We sell model aircraft kits with air-operated undercarriages and repair the returned units ourselves.
We need a pneumatic retract mechanism for one main leg; the same unit must serve left and right.

1. It suits aircraft of up to 5 kg on two main legs. Locked down, each unit takes 75 N along the leg together with a skid moment of 2.5 N m about the folding axis, either way.
2. It folds the leg through 90 degrees. Leg and wheel weigh 50 g, centred 110 mm from the hinge. We want at least 80 N mm of raising torque at 7 bar. Supply pressure can reach 10 bar.
3. If air is lost in flight, the leg must come down and lock unaided, against 0.5 N of air drag at 110 mm.
4. A locked leg may rock by 1.5 degrees at most.
5. It mounts on two wooden rails 21 mm apart, with six M3 screws: two rows 31 mm apart, three screws per row at 13 mm pitch.
6. It takes our 4 mm wire strut, which has a flat for clamping, and our air hose, 3 mm outside and 1.8 mm inside.
7. Without the strut it stays within 95 mm long, 45 mm wide and 38 mm high in every position, reaches no more than 25 mm into the wing from its outer mounting face, and weighs under 50 g.
8. It works outdoors, with dust and engine vibration. Seals must be standard sizes that our bench can change with hand tools and a small press.
9. We expect 1,200 units a year at a middle price. The maker is a small turning and milling shop with no budget for dies or moulds. Assembly is by hand, and no unit should need its locks adjusted.

**Design reasoning**

**What the leg asks for**

Two very different loads meet at this hinge. Lifting the leg is easy: 0.05 kg x 9.81 x 110 mm = 54 N mm with the leg horizontal, and the brief wants 80. Landing is not. The skid alone is 2,500 N mm, some thirty times the lifting torque. If the strut stands 5.5 mm in front of the pivot, the 75 N landing load adds 0.41 N m, so the worst moment is 2.9 N m.

A plain crank held by air cannot do this. On a 6.3 mm lever the skid pushes back with 2,500 / 6.3 = 397 N, while an 8 mm piston at 7 bar gives 35 N. The leg therefore needs a mechanical lock that keeps landing loads out of the cylinder. An over-centre link would hold, but it adds a link and two pins, and their play adds up at the dead centre. I choose a cam: a cross pin on the piston rod runs in straight slots in the side frames and works directly on the pivot block. It slides off a locking flat, enters a notch, turns the block a quarter turn and runs onto a second flat.

**Which way air pushes**

Air could drive both ways, but then lost pressure leaves the leg where it is, and the cylinder needs a second port and a rod seal. Item 3 settles it: air raises, a spring lowers. The price is that the spring takes a large share of the air force.

The stroke is 17.6 mm: 14.6 mm to swing and 1.5 mm onto each flat. The spring is 0.7 mm music wire, 7.2 mm outside, with 13 active coils. It gives 10.7 N with the gear down and 22.7 N with it up. A 6 mm bore would give only 19.8 N at 7 bar, less than this spring needs. A 10 mm bore with the same 1 mm wall needs a 12 mm tube and a front cap at least as wide. The folded block passes 5.8 mm above the rod line, so it would strike that cap. With an 8 mm bore the tube is 10 mm and the cap 11 mm, and the block clears by 0.3 mm.

The cam's lever is shortest near mid-swing, 6.3 mm. There, 35.2 N of air less 16.7 N of spring and about 2 N of seal drag leaves 16.5 N, or 104 N mm before cam friction. I estimate about 90 after it.

**The block and its two stops**

The block is milled from 7075-T6, 10 mm wide. Cam, stops, fork and pivot bore are cut in one clamping, so their positions do not depend on re-clamping. A 3 mm gap between its ears clears the 2.45 mm rod.

With the gear down, a flat holds the block one way, and a 45 degree shoulder rests on a 5 mm spacer the other way. The shoulder's lever is 9.2 mm, so 2.9 N m puts about 317 N on the spacer. I don't trust an M2 screw in a clearance hole to locate that, so the spacer has a spigot at each end in a 3.5 mm hole and the screws only clamp. With the gear up, the back of the lower horn meets the same spacer. In the folding direction the skid presses on the cross pin at 8.8 mm: 284 N, shared by two slots.

The strut socket is 4 mm H7 and 13.5 mm deep, with an M3 set screw on the wire's flat. The wire bottoms on a ledge only 0.1 mm wide. That carries 75 N at about 61 MPa, but the wire must be cut square.

The block turns on two brass bushes and a hardened 3.95 mm pin of 420 stainless, pressed into both walls. Bush collars leave 0.2 mm of side play.

**A frame without dies**

Milling the frame from one solid means starting with 75.5 x 40.6 x 22.5 mm, or 186 g of aluminium, for a unit that may weigh 50 g. Two sides sawn from 6061-T6 angle come with wall and flange already formed at 1.6 mm. Pivot hole, stop hole and slot are milled together in each wall. That is what lets the locks go without adjustment.

The flanges carry the M3 pattern in 3.2 mm holes. The two stop screw heads are the widest thing between the rails, at 19.0 mm.

**A cylinder that finds its own line**

Held rigidly at both ends, the cylinder would fight the slots over alignment. I hang it from its rear cap on two M2 screws, with 1 mm sleeves between cap and frame arms, and let the cross pin line up the front. The tube is hollow brass bar, reamed to 8 mm. At 10 bar its hoop stress is highest at the rear seal, where 0.65 mm of wall is left: 1 MPa x 4.35 / 0.65 = 6.7 MPa. The caps screw in with fine threads. The rear one, in 7075-T6, carries the hose barbs and a 1 mm air passage. The front one, in 6061-T6, guides the rod and vents the spring side.

The piston is 6061-T6 with a 6 x 1 O-ring; a 7 x 1 ring seals the rear cap. The rod is ground 303 stainless. The cross pin is brass, a different metal from the aluminium slots and flats it rubs on. The slot ends stop the stroke, so the piston never strikes a cap.

O-rings and screws are bought. One hose is the only connection; there is no wiring.

**Putting it together and taking it apart**

The ram is built outside the tube. The piston stands on a 2.5 mm hexagon key, and turning the cross pin draws both rod joints tight, so nothing grips the ground rod. The ram then slides in from the front, where the wider thread lets the piston ring pass. The left frame receives pivot pin, spacers, block and cylinder in turn; the right frame is pressed on last and then screwed. Threads take thread locker against vibration, and sliding surfaces take silicone grease.

For either seal, the bench draws the right frame off its pressed pin and lifts the cylinder out. The front cap and ram come out before the rear cap; otherwise the spring would push the piston ring into the rear thread. Drawing the frame off needs the small press, and I accept it for a pin that cannot turn in thin walls.

**Check against the brief**

- Landing and skid: met in the sections by calculation, not yet shown at the locking flat. The stop spigots bear at about 58 MPa, the cross pin's runners at about 40 MPa and the pivot ends at about 37 MPa; the 6061-T6 walls yield at about 275. The cross pin also bends, at about 115 MPa; half-hard C360 yields at about 310, annealed at 124, so the temper must be specified. The locking flat touches it only along a line, at about 550 MPa by Hertz, roughly where half-hard brass yields. Whether a full skid marks the brass is to be tested, and a harder pin worked out before release. A load straight across the frames is not in the brief and is not covered.
- Fold of 90 degrees: met, as shoulder and horn meet the spacer 90 degrees apart.
- Raising torque of 80 N mm: about 90 estimated; to be tested, because cam friction decides it. This is the thinnest of the estimated margins: 2 N more seal drag would leave about 79, a miss, so spring and seal squeeze must be worked out together before release.
- Supply of 10 bar: met on tube stress, 6.7 MPa where even annealed brass takes 124; each cylinder is to be leak-tested at that pressure.
- Lowering and locking against 0.5 N: I estimate 0.65 N with a stiff seal and poor grease, 0.86 N in good order. To be tested. A stiffer spring would help here but cost raising torque.
- Rock of 1.5 degrees: estimated from running clearances at about 0.8 with the gear down and 1.1 with it up, where the pin has 0.1 mm under its flat instead of 0.05 mm; to be measured.
- Rails, screws, strut and hose: met, with 19.0 mm between rails 21 mm apart, six holes in rows 31 mm apart at 13 mm pitch, a 4 mm socket and 2.4 mm barbs for the 1.8 mm hose.
- Size: met, at 83.8 mm long (limit 95) and 40.6 mm wide (45). Height is 31.8 mm with the gear down and 34.5 mm as the block's corner swings over (38). Depth from the mounting face is 22.5 mm (25).
- Mass under 50 g: about 40 g estimated; to be weighed.
- Standard seals: met, with 6 x 1 and 7 x 1 mm rings. Changing either one needs the press; to be tried on the first units.
- Left and right: met, as the unit is symmetrical about its midplane.
- Dust and vibration: to be tested. The slots and the vent are open, and the screws rely on thread locker. If grit jams the pin, the slots need covers.
- No dies: met, by sawing, turning, milling and spring winding.
- No lock adjustment: nothing is set by hand, but 0.05 mm of play must survive the shop's tolerances. Their sum, and the rock it adds, must be worked out before release; to be proved on the first batch.
- Middle price at 1,200 a year: not costed. There are many small turned pieces, so the shop must first quote price and capacity.

The spring is the hardest-worked piece. With the gear up it sees 8 x 22.7 x 6.5 / (pi x 0.7³) = about 1,100 MPa and is 2.8 mm short of solid. It must be preset, or it will settle and take the locking margin with it.

design.py (build123d, millimetres) builds the pieces and their assembly, and ends with product, the parts list, where each made piece names the folder of its shop programs.

FILE: design.py
"""Single-acting pneumatic retract unit for model aircraft of up to 5 kg, gear down.

x runs across the frames, y along the cylinder toward the nipple, z toward the wheel.
Air drives the cross pin along its slots: off one locking flat, through the notch of the
pivot block, which turns a quarter turn, and onto the other flat. The spring drives it back.
"""
from math import asin, cos, pi, radians, sin, sqrt, tan

from build123d import *


LEAD_IN = 0.3
EDGE_BREAK = 0.2
DRILL_POINT = 140

# Metric threads
M2, M2_PITCH, M2_CORE, M2_CLEAR = 2, 0.4, 1.6, 2.2
M3, M3_PITCH, M3_CORE = 3, 0.5, 2.5
REAR_THREAD, FRONT_THREAD, CAP_PITCH = 8.5, 9, 0.5  # the piston's O-ring goes in through the wider one

# Frame screws, ISO 7046-2 M2 x 5 of class 8.8 in ISO 15065 countersinks; stop screws, JIS B 1111 truss head M2 x 5; set screw, ISO 4026 M3 x 3
SCREW_L = 5
SCREW_HEAD_D, SCREW_HEAD_H = 3.8, 1.2
TRUSS_HEAD_D, TRUSS_HEAD_H, TRUSS_DOME_R = 4.5, 1.2, 3
RECESS_SPAN, RECESS_W, RECESS_DEPTH = 1.9, 0.5, 1
COUNTERSINK_D = 4.4
SET_SCREW_L, SET_SCREW_KEY, SET_SCREW_SOCKET = 3, 1.5, 1.2
SET_SCREW_SUNK = 0.3

# Side frames
FRAME_GAP = 13.4
FRAME_H = 22.5
WALL = 1.6
FLANGE_L, FLANGE_W, FLANGE_R = 36, 13.6, 3
MOUNT_D, MOUNT_PITCH, MOUNT_ROWS, MOUNT_COUNT = 3.2, 13, 31, 3  # clearance for M3 screws
ARM_ROOT_Z = 12.2
ARM_TIP_H, ARM_TIP_R = 6.6, 2.5
ARM_OVERHANG = 2.5
ARM_ROOT_R = 2
ARM_TAPER_Y = 25  # where the taper meets the lower edge
SLOT_W = 3  # guide slot of the cross pin

# Axes
CYLINDER_Z = 8
CAP_SCREW_Y = 55
PIVOT_Y = -2
CAM_OFFSET = 6.3  # rod line to pivot
STROKE = 17.6  # 14.6 to swing and 1.5 on each locking flat
SWING = 90
PIVOT_Z = CYLINDER_Z + CAM_OFFSET
CROSS_PIN_Y = PIVOT_Y + STROKE / 2

# Pivot block, measured from the pivot
BLOCK_W = 10
BLOCK_TOP = 17.5
BLOCK_FRONT, BLOCK_REAR = 10, 0.5
EAR_REACH, EAR_TIP, EAR_SLOPE, EAR_ROOT_R = 12.2, 1.5, 48, 2
FORK_W, FORK_FLOOR = 3, 3.5
HORN_REACH, HORN_R = 12.5, 0.5  # lower horn
BACK_R, BACK_ROOT_R = 8.6, 2  # the round back swings past the stop spacer
SHOULDER_SLOPE = 45  # the gear-down stop under the end face; it bears on the stop spacer with a lever of 9 mm
NOTCH_W, NOTCH_LIP_R = 4.2, 0.15
DOWN_PLAY, UP_PLAY = 0.05, 0.1  # between the cross pin and each locking flat
STRUT_D, STRUT_OFFSET = 4, 5.5  # H7 socket for 4 mm strut wire
STRUT_DEPTH = 13.5
STRUT_CORE, STRUT_CHIP_ROOM = 3.8, 0.6
SET_SCREW_DROP = 10

# Spacers; the upper one stops the block at both ends of its swing. Its spigots sit in holes that are reamed with the pivot holes, so the locks need no setting
SPACER_D = 5
SPACER_THREAD_L, STOP_THREAD_L = 5.2, 6.4
STOP_REACH, STOP_RISE = 11.3, 1.7  # from the pivot
STOP_HOLE_D = 3.5
STOP_SPIGOT_D, STOP_SPIGOT_L = STOP_HOLE_D - 0.03, WALL - 0.3  # short of the outer face, so that the screw clamps even the thinnest extruded wall
STOP_Y, STOP_Z = PIVOT_Y - STOP_REACH, PIVOT_Z + STOP_RISE
TIE_Y, TIE_Z = SPACER_D / 2 - FLANGE_L / 2, SPACER_D / 2

# Pivot bearing: the pin is pressed into both frames, and the bushes turn on it
COLLAR_D, COLLAR_L = 8, 1.6
BUSH_SEAT_D, BUSH_L, BUSH_BORE = 5.5, 3.5, 4
BUSH_PRESS = 0.03  # closes the bore by about 0.02
PIVOT_HOLE_D, PIVOT_PRESS = 3, 0.02
PIVOT_PIN_D, PIVOT_END_D = BUSH_BORE - 0.05, PIVOT_HOLE_D + PIVOT_PRESS
PIVOT_PIN_L, PIVOT_END_L = FRAME_GAP, WALL + LEAD_IN  # its chamfers stand outside the walls

# Cylinder
TUBE_D, TUBE_L = 10, 36
BORE = 8
TUBE_LAND_L, TUBE_THREAD_L, TUBE_CORE_L = 1.4, 4.5, 5.3  # depths from the front end
PILOT_L = 0.7  # on the rear cap; it keeps the O-ring beyond the lead-in
REAR_LAND_L, REAR_THREAD_L = TUBE_LAND_L + PILOT_L, TUBE_THREAD_L + PILOT_L  # depths from the rear end
REAR_LAND_D, FRONT_LAND_D = REAR_THREAD + 0.2, FRONT_THREAD + 0.1  # plain mouths; the rear one seals
BORE_LEAD_ANGLE = 25
SEAL_LEAD_L, SEAL_LEAD_ANGLE = 1, 20  # opens the rear mouth wider than the fitted O-ring
FRONT_CAP_D, REAR_CAP_D, CAP_L = 11, 12, 3.6
CAP_FLATS = 11.4  # seats of the sleeves
CAP_TAP_L, CAP_DRILL_L = 4, 4.6  # four pitches past the screw's tip
SPIGOT_L, SPIGOT_RELIEF_D = 3.7, 8.3
REAR_SPIGOT_L = PILOT_L + SPIGOT_L
SLEEVE_D, SLEEVE_L = 5, (FRAME_GAP - CAP_FLATS) / 2
NIPPLE_L, NIPPLE_D = 9, 2
BARB_D, BARB_L, BARB_PITCH, BARB_COUNT = 2.4, 1, 1.5, 3  # for 3 x 1.8 push-on air hose
NIPPLE_ROOT_D, NIPPLE_ROOT_L = 4, 3.5
AIR_D = 1
POCKET_D, GUIDE_D, GUIDE_L = 7.5, 2.5, 1.2  # spring pocket and rod guide
VENT_D, VENT_OFFSET = 1, 2.4
TUBE_Y = CAP_SCREW_Y - CAP_L / 2
FRONT_CAP_Y = TUBE_Y - TUBE_L

# Nitrile O-rings, 6 x 1 and 7 x 1, in radial glands, fitted with silicone grease; the sliding one is squeezed 11% and drags about 2 N
CORD, GLAND_W = 1, 1.3
PISTON_RING_ID, PISTON_GLAND_D = 6, 6.25
CAP_RING_ID, CAP_GLAND_D = 7, 7.1

# Piston, rod and cross pin, screwed up to the rod's shoulders with 0.1 N m between the piston's socket and the cross pin
PISTON_D, PISTON_L, PISTON_REAR_LAND = BORE - 0.06, 2.7, 0.7
BOSS_D, BOSS_L = 5.3, 6.5  # centres the spring
PISTON_TAP_L, PISTON_DRILL_L = 4.8, 5.5
KEY_AF, KEY_DEPTH = 2.55, 1.5  # socket in the crown for an ISO 2936 hexagon key of 2.5
KEY_PILOT_D, KEY_PILOT_L = 2.6, 2
AIR_GAP = 0.4  # behind the piston at rest
ROD_D = GUIDE_D - 0.05
STUD_L, STUD_RELIEF_D, STUD_RELIEF_L = 3.5, 1.5, 1
CROSS_PIN_D, CROSS_PIN_L = 4, FRAME_GAP - 0.2
RUNNER_D, RUNNER_L = SLOT_W - 0.06, WALL  # ends of the cross pin
ROD_SEAT_D, ROD_SEAT_H = 3, 1.7  # spot face on the cross pin
PISTON_Y = TUBE_Y - REAR_SPIGOT_L - AIR_GAP
ROD_Y = PISTON_Y - PISTON_L - BOSS_L
ROD_L = ROD_Y - CROSS_PIN_Y - ROD_SEAT_H

# Return spring of preset music wire: 11 N with the gear down; 23 N, 1100 MPa and 2.8 mm short of solid with it up
SPRING_D, SPRING_WIRE, SPRING_COILS, SPRING_FREE_L = 7.2, 0.7, 13, 46.5
SPRING_Y = PISTON_Y - PISTON_L
SPRING_L = SPRING_Y - (FRONT_CAP_Y - CAP_L + GUIDE_L)

# Ratings
WORKING_BAR, MOST_BAR = 7, 10
NEWTONS_PER_BAR = pi * BORE**2 / 4 / 10
LEG_KG, LEG_L = 0.05, 110  # the user's strut and wheel, and their centre of mass from the pivot
LANDING_NEWTONS = 75  # 5 kg at 3 g on two main legs
SIDE_MOMENT = 2.5  # N m: half the aircraft's weight sideways on a 100 mm leg
RAISING_TORQUE = 80  # N mm at the least

# Holes in the side wall: along the frame, and down from the flange face
SCREW_PLACES = [(y, FRAME_H - z) for y, z in ((TIE_Y, TIE_Z), (CAP_SCREW_Y, CYLINDER_Z))]
STOP_PLACE = (STOP_Y, FRAME_H - STOP_Z)
PIVOT_PLACE = (PIVOT_Y, FRAME_H - PIVOT_Z)
SLOT_PLACE = (PIVOT_Y, FRAME_H - CYLINDER_Z)
SLOT_L = STROKE + RUNNER_D
MOUNT_OFFSET = (MOUNT_ROWS - FRAME_GAP) / 2

ON_BASE = (Align.CENTER, Align.CENTER, Align.MIN)


def rims(part, diameter, *heights):
    """The round edges of that diameter at those heights."""
    circles = part.edges().filter_by(GeomType.CIRCLE)
    return [e for e in circles if abs(2 * e.radius - diameter) < 1e-6 and any(abs(e.arc_center.Z - z) < 1e-6 for z in heights)]


def corners(sketch, *points):
    """The sketch's vertices at those points."""
    return [sketch.vertices().sort_by_distance((x, y, 0))[0] for x, y in points]


def half_section(points):
    """A closed outline of (radius, height) points, to be revolved about Z."""
    with BuildSketch(Plane.XZ) as section:
        with BuildLine():
            Polyline(*points, close=True)
        make_face()
    return section.sketch


def wall_outline():
    """Side wall and arm of the left frame: x along it, y down from the flange face."""
    root = (FLANGE_L / 2, FRAME_H - ARM_ROOT_Z)
    tip_top, tip_bottom = [(CAP_SCREW_Y + ARM_OVERHANG, FRAME_H - CYLINDER_Z + way * ARM_TIP_H / 2) for way in (-1, 1)]
    with BuildSketch() as wall:
        with BuildLine():
            Polyline((-FLANGE_L / 2, 0), (FLANGE_L / 2, 0), root, tip_top, tip_bottom, (ARM_TAPER_Y, FRAME_H), (-FLANGE_L / 2, FRAME_H), close=True)
        make_face()
        fillet(corners(wall, root), ARM_ROOT_R)
        fillet(corners(wall, tip_top, tip_bottom), ARM_TIP_R)
    return wall.sketch


def make_left_frame():
    with BuildPart() as frame:
        extrude(wall_outline(), amount=WALL, dir=(0, 0, 1))
        with BuildSketch(Plane.XZ) as flange:
            Rectangle(FLANGE_L, FLANGE_W, align=(Align.CENTER, Align.MIN))
            fillet(flange.vertices().group_by(Axis.Y)[-1], FLANGE_R)
            with Locations((0, MOUNT_OFFSET)), GridLocations(MOUNT_PITCH, 0, MOUNT_COUNT, 1):
                Circle(MOUNT_D / 2, mode=Mode.SUBTRACT)
        extrude(amount=-WALL)
        with Locations(Plane.XY.offset(WALL)):
            with Locations(PIVOT_PLACE):
                Hole(PIVOT_HOLE_D / 2, WALL)
            with Locations(STOP_PLACE):
                Hole(STOP_HOLE_D / 2, WALL)
            with Locations(*SCREW_PLACES):
                CounterSinkHole(M2_CLEAR / 2, COUNTERSINK_D / 2, WALL, 90)
        chamfer(rims(frame, PIVOT_HOLE_D, 0) + rims(frame, STOP_HOLE_D, 0), LEAD_IN)
        with BuildSketch():  # guide slot
            with Locations(SLOT_PLACE):
                SlotOverall(SLOT_L, SLOT_W)
        extrude(amount=WALL, mode=Mode.SUBTRACT)
    return frame.part


def make_right_frame():
    with BuildPart() as frame:
        add(mirror(make_left_frame(), about=Plane.YZ, mode=Mode.PRIVATE))
    return frame.part


def block_outline():
    """Side view of the pivot block about its pivot: y toward the wheel, x away from the cylinder."""
    down, up = [CAM_OFFSET - CROSS_PIN_D / 2 - play for play in (DOWN_PLAY, UP_PLAY)]  # the locking flats
    mouth = NOTCH_W / 2 * sqrt(2)
    heel = STOP_RISE - SPACER_D / 2  # back of the lower horn, the gear-up stop
    ear_root = (-BLOCK_REAR, EAR_TIP + (EAR_REACH - BLOCK_REAR) * tan(radians(EAR_SLOPE)))
    horn_root = (heel, -sqrt(BACK_R**2 - heel**2))
    slope = radians(SHOULDER_SLOPE)
    shoulder_offset = STOP_REACH * sin(slope) - STOP_RISE * cos(slope) - SPACER_D / 2  # its plane is tangent to the stop spacer
    shoulder_edge = (BLOCK_FRONT, BLOCK_FRONT * tan(slope) - shoulder_offset / cos(slope))
    root_angle = slope - asin(shoulder_offset / BACK_R)
    shoulder_root = (BACK_R * cos(root_angle), BACK_R * sin(root_angle))
    horn_tips = [(-EAR_REACH, -down), (-up, -HORN_REACH), (heel, -HORN_REACH)]
    lips = [(-down - mouth, -down), (-up, -up - mouth)]
    with BuildSketch() as side:
        with BuildLine():
            Polyline(shoulder_root, shoulder_edge, (BLOCK_FRONT, BLOCK_TOP), (-BLOCK_REAR, BLOCK_TOP), ear_root, (-EAR_REACH, EAR_TIP),
                     horn_tips[0], (-up, -down), *horn_tips[1:], horn_root)
            RadiusArc(horn_root, shoulder_root, -BACK_R)
        make_face()
        with PolarLocations(CAM_OFFSET + NOTCH_W, 1, start_angle=180 + SWING / 2):  # drive notch
            SlotCenterToCenter(2 * NOTCH_W, NOTCH_W, mode=Mode.SUBTRACT)
        fillet(corners(side, ear_root), EAR_ROOT_R)
        fillet(corners(side, horn_root, shoulder_root), BACK_ROOT_R)
        fillet(corners(side, *horn_tips), HORN_R)
        fillet(corners(side, *lips), NOTCH_LIP_R)
    return side.sketch


def make_pivot_block():
    strut_face = Plane((STRUT_OFFSET, BLOCK_TOP, 0), z_dir=(0, 1, 0))
    end_face = Plane((BLOCK_FRONT, BLOCK_TOP - SET_SCREW_DROP, 0), z_dir=(1, 0, 0))
    drilled = STRUT_DEPTH + STRUT_CHIP_ROOM
    with BuildPart() as block:
        extrude(block_outline(), amount=BLOCK_W / 2, both=True)
        with Locations((-FORK_FLOOR, 0)):  # the gap between the ears clears the rod
            Box(EAR_REACH, 2 * BLOCK_TOP, FORK_W, align=(Align.MAX, Align.CENTER, Align.CENTER), mode=Mode.SUBTRACT)
        Hole(BUSH_SEAT_D / 2)
        chamfer(rims(block, BUSH_SEAT_D, -BLOCK_W / 2, BLOCK_W / 2), LEAD_IN)
        with Locations(strut_face):
            CounterSinkHole(STRUT_D / 2, STRUT_D / 2 + EDGE_BREAK, STRUT_DEPTH, 90)
            Hole(STRUT_CORE / 2, drilled)
        with Locations(strut_face.offset(-drilled)):
            Cone(0, STRUT_CORE / 2, STRUT_CORE / 2 / tan(radians(DRILL_POINT / 2)), align=(Align.CENTER, Align.CENTER, Align.MAX), mode=Mode.SUBTRACT)
        with Locations(end_face):
            CounterSinkHole(M3 / 2, M3 / 2 + EDGE_BREAK / 2, BLOCK_FRONT - STRUT_OFFSET, 90)
    return block.part


def make_pivot_bush():
    """The collar stands on z = 0 and keeps the block off the frame."""
    with BuildPart() as bush:
        Cylinder(COLLAR_D / 2, COLLAR_L, align=ON_BASE)
        Cylinder((BUSH_SEAT_D + BUSH_PRESS) / 2, COLLAR_L + BUSH_L, align=ON_BASE)
        Hole(BUSH_BORE / 2)
        chamfer(rims(bush, BUSH_SEAT_D + BUSH_PRESS, COLLAR_L + BUSH_L) + rims(bush, BUSH_BORE, 0), LEAD_IN)
        chamfer(rims(bush, COLLAR_D, 0), EDGE_BREAK)
    return bush.part


def make_pivot_pin():
    end = PIVOT_PIN_L / 2 + PIVOT_END_L
    with BuildPart() as pin:
        Cylinder(PIVOT_PIN_D / 2, PIVOT_PIN_L)
        Cylinder(PIVOT_END_D / 2, 2 * end)
        chamfer(rims(pin, PIVOT_END_D, -end, end), LEAD_IN)
    return pin.part


def end_faces(end):
    """Both ends of a piece that lies about z = 0, looking outward."""
    return [Plane((0, 0, way * end), z_dir=(0, 0, way)) for way in (-1, 1)]


def make_spacer():
    end = FRAME_GAP / 2
    with BuildPart() as spacer:
        Cylinder(SPACER_D / 2, FRAME_GAP)
        chamfer(rims(spacer, SPACER_D, -end, end), EDGE_BREAK)
        with Locations(*end_faces(end)):
            Hole(M2_CORE / 2, FRAME_GAP)
            CounterSinkHole(M2 / 2, M2_CLEAR / 2, SPACER_THREAD_L, 90)
    return spacer.part


def make_stop_spacer():
    shoulder, end = FRAME_GAP / 2, FRAME_GAP / 2 + STOP_SPIGOT_L
    with BuildPart() as spacer:
        Cylinder(SPACER_D / 2, FRAME_GAP)
        Cylinder(STOP_SPIGOT_D / 2, 2 * end)
        chamfer(rims(spacer, SPACER_D, -shoulder, shoulder) + rims(spacer, STOP_SPIGOT_D, -end, end), EDGE_BREAK)
        with Locations(*end_faces(end)):
            Hole(M2_CORE / 2, 2 * end)
            CounterSinkHole(M2 / 2, M2_CLEAR / 2, STOP_THREAD_L, 90)
    return spacer.part


def make_cap_sleeve():
    with BuildPart() as sleeve:
        Cylinder(SLEEVE_D / 2, SLEEVE_L, align=ON_BASE)
        Hole(M2_CLEAR / 2)
    return sleeve.part


def tube_mouth(lead_l, lead_angle, land_d, land_l, thread_d, thread_l):
    """An end of the tube, (radius, depth): lead-in, plain land, thread down to its core."""
    return [(land_d / 2 + lead_l * tan(radians(lead_angle)), 0), (land_d / 2, lead_l), (land_d / 2, land_l),
            (thread_d / 2, land_l), (thread_d / 2, thread_l), ((thread_d - CAP_PITCH) / 2, thread_l)]


FRONT_MOUTH = tube_mouth(LEAD_IN, BORE_LEAD_ANGLE, FRONT_LAND_D, TUBE_LAND_L, FRONT_THREAD, TUBE_THREAD_L)
REAR_MOUTH = tube_mouth(SEAL_LEAD_L, SEAL_LEAD_ANGLE, REAR_LAND_D, REAR_LAND_L, REAR_THREAD, REAR_THREAD_L)


def bore_lead_in():
    """Behind the front thread, (radius, depth): chip room, and the cone that leads the piston's O-ring into the bore."""
    core = FRONT_THREAD - CAP_PITCH
    return [(core / 2, TUBE_CORE_L), (BORE / 2, TUBE_CORE_L + (core - BORE) / 2 / tan(radians(BORE_LEAD_ANGLE)))]


def make_cylinder_tube():
    front = [(r, TUBE_L - depth) for r, depth in reversed(FRONT_MOUTH + bore_lead_in())]
    with BuildPart() as tube:
        revolve(half_section([(TUBE_D / 2, 0), *REAR_MOUTH, *front, (TUBE_D / 2, TUBE_L)]), Axis.Z)
    return tube.part


def spigot(thread_d, neck_d, way, start=0):
    """A cap's neck and threaded spigot from z = start, (radius, height)."""
    crest = thread_d / 2
    points = [(neck_d / 2, 0), (neck_d / 2, GLAND_W), (crest - LEAD_IN, GLAND_W), (crest, GLAND_W + LEAD_IN), (crest, SPIGOT_L - LEAD_IN), (crest - LEAD_IN, SPIGOT_L)]
    return [(r, start + way * z) for r, z in points]


def make_rear_cap():
    """Its neck is the gland of the cap O-ring; the nipple points to -z."""
    tip = -CAP_L - NIPPLE_L
    barbs = []
    for k in range(BARB_COUNT):
        start = tip + k * BARB_PITCH
        barbs += [(NIPPLE_D / 2, start), (BARB_D / 2, start + BARB_L), (NIPPLE_D / 2, start + BARB_L)]
    root = [(NIPPLE_D / 2, -CAP_L - NIPPLE_ROOT_L), (NIPPLE_ROOT_D / 2, -CAP_L)]
    plug = [(REAR_LAND_D / 2, 0), (REAR_LAND_D / 2, PILOT_L), *spigot(REAR_THREAD, CAP_GLAND_D, 1, PILOT_L)]
    flats = [Plane((way * CAP_FLATS / 2, 0, -CAP_L / 2), z_dir=(way, 0, 0)) for way in (-1, 1)]
    with BuildPart() as cap:
        revolve(half_section([(0, tip), *barbs, *root, (REAR_CAP_D / 2, -CAP_L), (REAR_CAP_D / 2, 0), *plug, (0, REAR_SPIGOT_L)]), Axis.Z)
        chamfer(rims(cap, REAR_CAP_D, -CAP_L, 0), EDGE_BREAK)
        Hole(AIR_D / 2)
        with Locations(*flats):
            Box(REAR_CAP_D, REAR_CAP_D, SLEEVE_L, align=ON_BASE, mode=Mode.SUBTRACT)
            CounterSinkHole(M2 / 2, M2_CLEAR / 2, CAP_TAP_L, 90)
            Hole(M2_CORE / 2, CAP_DRILL_L)
    return cap.part


def make_front_cap():
    with BuildPart() as cap:
        revolve(half_section([(0, CAP_L), (FRONT_CAP_D / 2, CAP_L), (FRONT_CAP_D / 2, 0), *spigot(FRONT_THREAD, SPIGOT_RELIEF_D, -1), (0, -SPIGOT_L)]), Axis.Z)
        chamfer(rims(cap, FRONT_CAP_D, 0, CAP_L), EDGE_BREAK)
        with Locations(Plane.YX.offset(SPIGOT_L)):
            CounterBoreHole(GUIDE_D / 2, POCKET_D / 2, SPIGOT_L + CAP_L - GUIDE_L)
        chamfer(rims(cap, GUIDE_D, CAP_L - GUIDE_L), LEAD_IN)
        chamfer(rims(cap, POCKET_D, -SPIGOT_L), EDGE_BREAK)
        with Locations((0, -VENT_OFFSET, CAP_L)):  # vents the spring side
            Hole(VENT_D / 2, GUIDE_L)
    return cap.part


def make_piston():
    top = PISTON_L + BOSS_L
    point, key_point = [size / 2 / tan(radians(DRILL_POINT / 2)) for size in (M2_CORE, KEY_PILOT_D)]
    pilot = [(0, KEY_PILOT_L + key_point), (KEY_PILOT_D / 2, KEY_PILOT_L), (KEY_PILOT_D / 2, LEAD_IN), (KEY_PILOT_D / 2 + LEAD_IN, 0)]
    gland = [(PISTON_D / 2, PISTON_REAR_LAND), (PISTON_GLAND_D / 2, PISTON_REAR_LAND),
             (PISTON_GLAND_D / 2, PISTON_REAR_LAND + GLAND_W), (PISTON_D / 2, PISTON_REAR_LAND + GLAND_W)]
    drilled = [(M2_CORE / 2, top), (M2_CORE / 2, top - PISTON_DRILL_L), (0, top - PISTON_DRILL_L - point)]
    with BuildPart() as piston:
        revolve(half_section([*pilot, (PISTON_D / 2, 0), *gland, (PISTON_D / 2, PISTON_L), (BOSS_D / 2, PISTON_L), (BOSS_D / 2, top), *drilled]), Axis.Z)
        chamfer(rims(piston, PISTON_D, 0) + rims(piston, BOSS_D, top), LEAD_IN)
        with Locations((0, 0, top)):
            Hole(M2 / 2, PISTON_TAP_L)
        with BuildSketch():
            RegularPolygon(KEY_AF / 2, 6, major_radius=False)
        extrude(amount=KEY_DEPTH, mode=Mode.SUBTRACT)
    return piston.part


def make_piston_rod():
    """Shoulders at z = 0 and ROD_L, with an M2 stud beyond each."""
    stud = [(ROD_D / 2, 0), (STUD_RELIEF_D / 2, 0), (STUD_RELIEF_D / 2, STUD_RELIEF_L), (M2 / 2, STUD_RELIEF_L),
            (M2 / 2, STUD_L - LEAD_IN), (M2 / 2 - LEAD_IN, STUD_L), (0, STUD_L)]
    with BuildPart() as rod:
        revolve(half_section([(r, -z) for r, z in reversed(stud)] + [(r, ROD_L + z) for r, z in stud]), Axis.Z)
    return rod.part


def make_cross_pin():
    end = CROSS_PIN_L / 2 + RUNNER_L
    with BuildPart() as pin:
        Cylinder(CROSS_PIN_D / 2, CROSS_PIN_L)
        Cylinder(RUNNER_D / 2, 2 * end)
        chamfer(rims(pin, RUNNER_D, -end, end), LEAD_IN)
        with Locations(Plane.YZ.offset(CROSS_PIN_D / 2)):
            CounterBoreHole(M2 / 2, ROD_SEAT_D / 2, CROSS_PIN_D / 2 - ROD_SEAT_H)
    return pin.part


def make_return_spring():
    # the coils are drawn as their envelope
    with BuildPart() as spring:
        Cylinder(SPRING_D / 2, SPRING_L, align=ON_BASE)
        Hole(SPRING_D / 2 - SPRING_WIRE)
    return spring.part


def make_o_ring(inside_d):
    with BuildPart() as ring:
        Torus((inside_d + CORD) / 2, CORD / 2)
    return ring.part


def cross_recess(top):
    """One wing of a screw's cross recess in each upright plane, below a head whose top is at that height."""
    with BuildSketch(Plane.XZ, Plane.YZ) as wings:
        Polygon((-RECESS_SPAN / 2, top), (-RECESS_W, top - RECESS_DEPTH), (RECESS_W, top - RECESS_DEPTH), (RECESS_SPAN / 2, top), align=None)
    return wings.sketch


def make_frame_screw():
    rim = SCREW_HEAD_H - (SCREW_HEAD_D - M2) / 2
    with BuildPart() as screw:
        revolve(half_section([(0, 0), (SCREW_HEAD_D / 2, 0), (SCREW_HEAD_D / 2, -rim), (M2 / 2, -SCREW_HEAD_H), (M2 / 2, -SCREW_L), (0, -SCREW_L)]), Axis.Z)
        chamfer(rims(screw, M2, -SCREW_L), EDGE_BREAK)
        extrude(cross_recess(0), amount=RECESS_W / 2, both=True, mode=Mode.SUBTRACT)
    return screw.part


def make_stop_screw():
    with BuildPart() as screw:
        Cylinder(TRUSS_HEAD_D / 2, TRUSS_HEAD_H, align=ON_BASE)
        with Locations((0, 0, TRUSS_HEAD_H - TRUSS_DOME_R)):
            Sphere(TRUSS_DOME_R, mode=Mode.INTERSECT)
        Cylinder(M2 / 2, SCREW_L, align=(Align.CENTER, Align.CENTER, Align.MAX))
        chamfer(rims(screw, M2, -SCREW_L), EDGE_BREAK)
        extrude(cross_recess(TRUSS_HEAD_H), amount=RECESS_W / 2, both=True, mode=Mode.SUBTRACT)
    return screw.part


def make_set_screw():
    with BuildPart() as screw:
        Cylinder(M3 / 2, SET_SCREW_L, align=(Align.CENTER, Align.CENTER, Align.MAX))
        chamfer(rims(screw, M3, -SET_SCREW_L), LEAD_IN)
        with BuildSketch():
            RegularPolygon(SET_SCREW_KEY / 2, 6, major_radius=False)
        extrude(amount=-SET_SCREW_SOCKET, mode=Mode.SUBTRACT)
    return screw.part


def on_cylinder(y):
    """On the cylinder's axis, with the piece's z pointing at the block."""
    return Location(Plane((0, y, CYLINDER_Z), x_dir=(1, 0, 0), z_dir=(0, -1, 0)))


def across(x, y, z, way=1):
    """With the piece's z across the frames, and its x toward the nipple."""
    return Location(Plane((x, y, z), x_dir=(0, 1, 0), z_dir=(way, 0, 0)))


if __name__ == "__main__":
    inner, outer = FRAME_GAP / 2, FRAME_GAP / 2 + WALL
    strut_y, set_screw_z = PIVOT_Y - STRUT_OFFSET, PIVOT_Z + BLOCK_TOP - SET_SCREW_DROP
    sleeve, bush, screw, stop_screw = make_cap_sleeve(), make_pivot_bush(), make_frame_screw(), make_stop_screw()
    assembly = Compound(children=[
        across(-inner, 0, FRAME_H, -1) * make_left_frame(),  # Left frame-1
        Location(Plane((inner, 0, FRAME_H), x_dir=(0, -1, 0), z_dir=(1, 0, 0))) * make_right_frame(),  # Right frame-1
        across(0, STOP_Y, STOP_Z) * make_stop_spacer(),  # Stop spacer-1
        across(0, TIE_Y, TIE_Z) * make_spacer(),  # Spacer-1
        *[across(way * outer, y, FRAME_H - drop, way) * screw for way in (-1, 1) for y, drop in SCREW_PLACES],  # Frame screw
        *[across(way * outer, STOP_Y, STOP_Z, way) * stop_screw for way in (-1, 1)],  # Stop screw
        across(0, PIVOT_Y, PIVOT_Z) * make_pivot_pin(),  # Pivot pin-1
        Location(Plane((0, PIVOT_Y, PIVOT_Z), x_dir=(0, -1, 0), z_dir=(-1, 0, 0))) * make_pivot_block(),  # Pivot block-1
        *[across(way * (BLOCK_W / 2 + COLLAR_L), PIVOT_Y, PIVOT_Z, -way) * bush for way in (-1, 1)],  # Pivot bush
        Location((0, PIVOT_Y - BLOCK_FRONT + SET_SCREW_SUNK, set_screw_z), (90, 0, 0)) * make_set_screw(),  # Set screw-1
        on_cylinder(TUBE_Y) * make_cylinder_tube(),  # Cylinder tube-1
        on_cylinder(TUBE_Y) * make_rear_cap(),  # Rear cap-1
        on_cylinder(TUBE_Y - PILOT_L - GLAND_W / 2) * make_o_ring(CAP_RING_ID),  # Cap O-ring-1
        *[across(way * CAP_FLATS / 2, CAP_SCREW_Y, CYLINDER_Z, way) * sleeve for way in (-1, 1)],  # Cap sleeve
        on_cylinder(FRONT_CAP_Y) * make_front_cap(),  # Front cap-1
        on_cylinder(PISTON_Y) * make_piston(),  # Piston-1
        on_cylinder(PISTON_Y - PISTON_REAR_LAND - GLAND_W / 2) * make_o_ring(PISTON_RING_ID),  # Piston O-ring-1
        on_cylinder(ROD_Y) * make_piston_rod(),  # Piston rod-1
        on_cylinder(SPRING_Y) * make_return_spring(),  # Return spring-1
        across(0, CROSS_PIN_Y, CYLINDER_Z) * make_cross_pin(),  # Cross pin-1
    ])

    def made(folder, material, finish, *threads):
        return {"folder": folder, "material": material, "finish": finish, **({"threads": list(threads)} if threads else {})}

    def thread(male, d, pitch, z0, z1):
        return {"male": male, "d": d, "pitch": pitch, "from": [0, 0, z0], "to": [0, 0, z1]}

    def put(copy, way, travel):
        return {"put": [copy], "from": way, "travel": travel}

    LEFT, RIGHT, REAR, FRONT = [-1, 0, 0], [1, 0, 0], [0, 1, 0], [0, -1, 0]
    ALUMINIUM, HARD_ALUMINIUM, BRASS = "aluminium 6061-T6", "aluminium 7075-T6", "brass C360"

    # Supply: air only, 7 bar working and 10 bar at most, from the aircraft's tank, valve and throttle to the nipple.
    # Bore, rod, bushes, slots, notch and locking flats take silicone grease.
    product = {
        "name": "Single-acting pneumatic retract unit, 5 kg class",
        "yearly": 1200,
        "part_of": "model aircraft",
        "pieces": {
            "Left frame": made("left_frame", ALUMINIUM, "black anodised"),
            "Right frame": made("right_frame", ALUMINIUM, "black anodised"),
            "Spacer": made("spacer", HARD_ALUMINIUM, "aluminium"),
            "Stop spacer": made("stop_spacer", HARD_ALUMINIUM, "aluminium"),
            "Pivot block": made("pivot_block", HARD_ALUMINIUM, "aluminium"),
            "Pivot bush": made("pivot_bush", BRASS, "brass"),
            "Pivot pin": made("pivot_pin", "stainless steel 420", "stainless steel"),
            "Cylinder tube": made("cylinder_tube", BRASS, "brass", thread(False, REAR_THREAD, CAP_PITCH, REAR_LAND_L, REAR_THREAD_L),
                                  thread(False, FRONT_THREAD, CAP_PITCH, TUBE_L - TUBE_LAND_L, TUBE_L - TUBE_THREAD_L)),
            "Rear cap": made("rear_cap", HARD_ALUMINIUM, "aluminium", thread(True, REAR_THREAD, CAP_PITCH, PILOT_L + GLAND_W, REAR_SPIGOT_L)),
            "Front cap": made("front_cap", ALUMINIUM, "aluminium", thread(True, FRONT_THREAD, CAP_PITCH, -GLAND_W, -SPIGOT_L)),
            "Cap sleeve": made("cap_sleeve", HARD_ALUMINIUM, "aluminium"),
            "Piston": made("piston", ALUMINIUM, "aluminium", thread(False, M2, M2_PITCH, PISTON_L + BOSS_L, PISTON_L + BOSS_L - PISTON_TAP_L)),
            "Piston rod": made("piston_rod", "stainless steel 303", "stainless steel", thread(True, M2, M2_PITCH, -STUD_RELIEF_L, -STUD_L),
                               thread(True, M2, M2_PITCH, ROD_L + STUD_RELIEF_L, ROD_L + STUD_L)),
            "Cross pin": made("cross_pin", BRASS, "brass", {"male": False, "d": M2, "pitch": M2_PITCH, "from": [ROD_SEAT_H, 0, 0], "to": [-CROSS_PIN_D / 2, 0, 0]}),
            "Return spring": made("return_spring", "spring steel", "steel"),
            "Frame screw": {"bought": "ISO 7046-2 cross-recessed countersunk screw M2x5 8.8", "material": "bolt steel 23MnB4", "finish": "zinc steel",
                            "threads": [thread(True, M2, M2_PITCH, -SCREW_HEAD_H, -SCREW_L)]},
            "Stop screw": {"bought": "JIS B 1111 cross-recessed truss head screw M2x5", "material": "cold-heading steel C10C", "finish": "zinc steel",
                           "threads": [thread(True, M2, M2_PITCH, 0, -SCREW_L)]},
            "Set screw": {"bought": "ISO4026 M3x3", "material": "alloy steel 42CrMo4", "finish": "zinc steel"},
            "Piston O-ring": {"bought": "ORING 6x1", "material": "rubber NBR", "finish": "black rubber"},
            "Cap O-ring": {"bought": "ORING 7x1", "material": "rubber NBR", "finish": "black rubber"},
        },
        "bodies": {
            "frame": ["Left frame-1", "Right frame-1"],
            "ram": ["Piston-1", "Piston O-ring-1", "Piston rod-1", "Cross pin-1"],
            "block": ["Pivot block-1", "Pivot bush-1", "Pivot bush-2", "Set screw-1"],
        },
        # Every thread also takes thread locker against engine vibration; only the press fits are listed
        "joins": [["Pivot bush-1", "Pivot block-1", "press"], ["Pivot bush-2", "Pivot block-1", "press"],
                  ["Pivot pin-1", "Left frame-1", "press"], ["Pivot pin-1", "Right frame-1", "press"]],
        "joints": [
            {"name": "stroke", "type": "slide", "on": "frame", "moves": "ram", "at": [0, CROSS_PIN_Y, CYLINDER_Z], "axis": FRONT, "range": [0, STROKE]},
            {"name": "fold", "type": "hinge", "on": "frame", "moves": "block", "at": [0, PIVOT_Y, PIVOT_Z], "axis": LEFT, "range": [0, SWING]},
        ],
        "followers": [{"joint": "fold", "between": ["Pivot block-1", "Cross pin-1"], "pushed": True}],
        "stops": [
            {"joint": "stroke", "at": 0, "between": ["Cross pin-1", "Left frame-1"]},
            {"joint": "stroke", "at": STROKE, "between": ["Cross pin-1", "Left frame-1"]},
            {"joint": "fold", "at": 0, "between": ["Pivot block-1", "Stop spacer-1"]},
            {"joint": "fold", "at": SWING, "between": ["Pivot block-1", "Stop spacer-1"]},
        ],
        "springs": [{"copy": "Return spring-1", "from": ["ram", [0, SPRING_Y, CYLINDER_Z]], "to": ["frame", [0, SPRING_Y - SPRING_L, CYLINDER_Z]]}],
        # Air only pushes, and these are its gross forces: the spring takes 11 to 23 N of them and makes the return stroke
        "drives": [{"joint": "stroke", "by": ["Cylinder tube-1", "Piston-1"], "rated": int(WORKING_BAR * NEWTONS_PER_BAR), "peak": int(MOST_BAR * NEWTONS_PER_BAR), "speed": 20}],
        "tools": [{"on": "Pivot block-1", "at": [0, strut_y, PIVOT_Z + LEG_L], "payload_kg": LEG_KG}],
        "order": [
            # The ram is finished outside the tube: the piston stands on a hexagon key while the cross pin draws both joints tight
            {"group": "ram", "steps": [
                {"put": ["Piston-1"]}, put("Piston O-ring-1", FRONT, 12), put("Piston rod-1", FRONT, 8),
                put("Return spring-1", FRONT, SPRING_FREE_L), put("Front cap-1", FRONT, 20), put("Cross pin-1", FRONT, 8)]},
            {"group": "cylinder", "steps": [{"put": ["Rear cap-1"]}, put("Cap O-ring-1", FRONT, 8), put("Cylinder tube-1", FRONT, 8), put("@ram", FRONT, 40)]},
            {"group": "block", "steps": [{"put": ["Pivot block-1"]}, put("Pivot bush-1", LEFT, 8), put("Pivot bush-2", RIGHT, 8), put("Set screw-1", FRONT, 8)]},
            {"put": ["Left frame-1"]},
            put("Pivot pin-1", RIGHT, 20),
            put("Stop spacer-1", RIGHT, 10), put("Stop screw-1", LEFT, 20),
            put("Spacer-1", RIGHT, 10), put("Frame screw-1", LEFT, 20),
            put("@block", RIGHT, 20),
            put("Cap sleeve-1", RIGHT, 20), put("@cylinder", RIGHT, 20), put("Frame screw-2", LEFT, 20),
            put("Cap sleeve-2", RIGHT, 10), put("Right frame-1", RIGHT, 10),
            {"put": ["Stop screw-2", "Frame screw-3", "Frame screw-4"], "from": RIGHT, "travel": 20},
        ],
        "show": [{"move": {"stroke": STROKE}, "seconds": 3, "steady": True}, {"move": {"stroke": STROKE}, "seconds": 0.5}, {"move": {"stroke": 0}, "seconds": 3, "steady": True}],
        "carries": [{"on": ["Pivot block-1"], "newtons": LANDING_NEWTONS}],
        "stands": False,  # its flanges are screwed to two bearers in the wing
        "mounted": ["Left frame-1", "Right frame-1"],
        "spec": {
            "size": [FRAME_GAP + 2 * FLANGE_W, FLANGE_L / 2 + TUBE_Y + CAP_L + NIPPLE_L, PIVOT_Z + BLOCK_TOP],
            "grams": 40,
            "loads": [{"in": "Cylinder tube-1", "bar": MOST_BAR}, {"joint": "fold", "newton_metres": SIDE_MOMENT}],
            "work": [{"drive": "stroke", "by": "fluid", "out": "fold", "travel": SWING, "newtons": RAISING_TORQUE, "rated": int(WORKING_BAR * NEWTONS_PER_BAR)}],
            "flows": [{"of": "air", "bar": MOST_BAR, "in": [0, TUBE_Y + CAP_L + NIPPLE_L - 1, CYLINDER_Z], "out": [0, PISTON_Y + AIR_GAP + 1, CYLINDER_Z], "bore": AIR_D}],
        },
    }
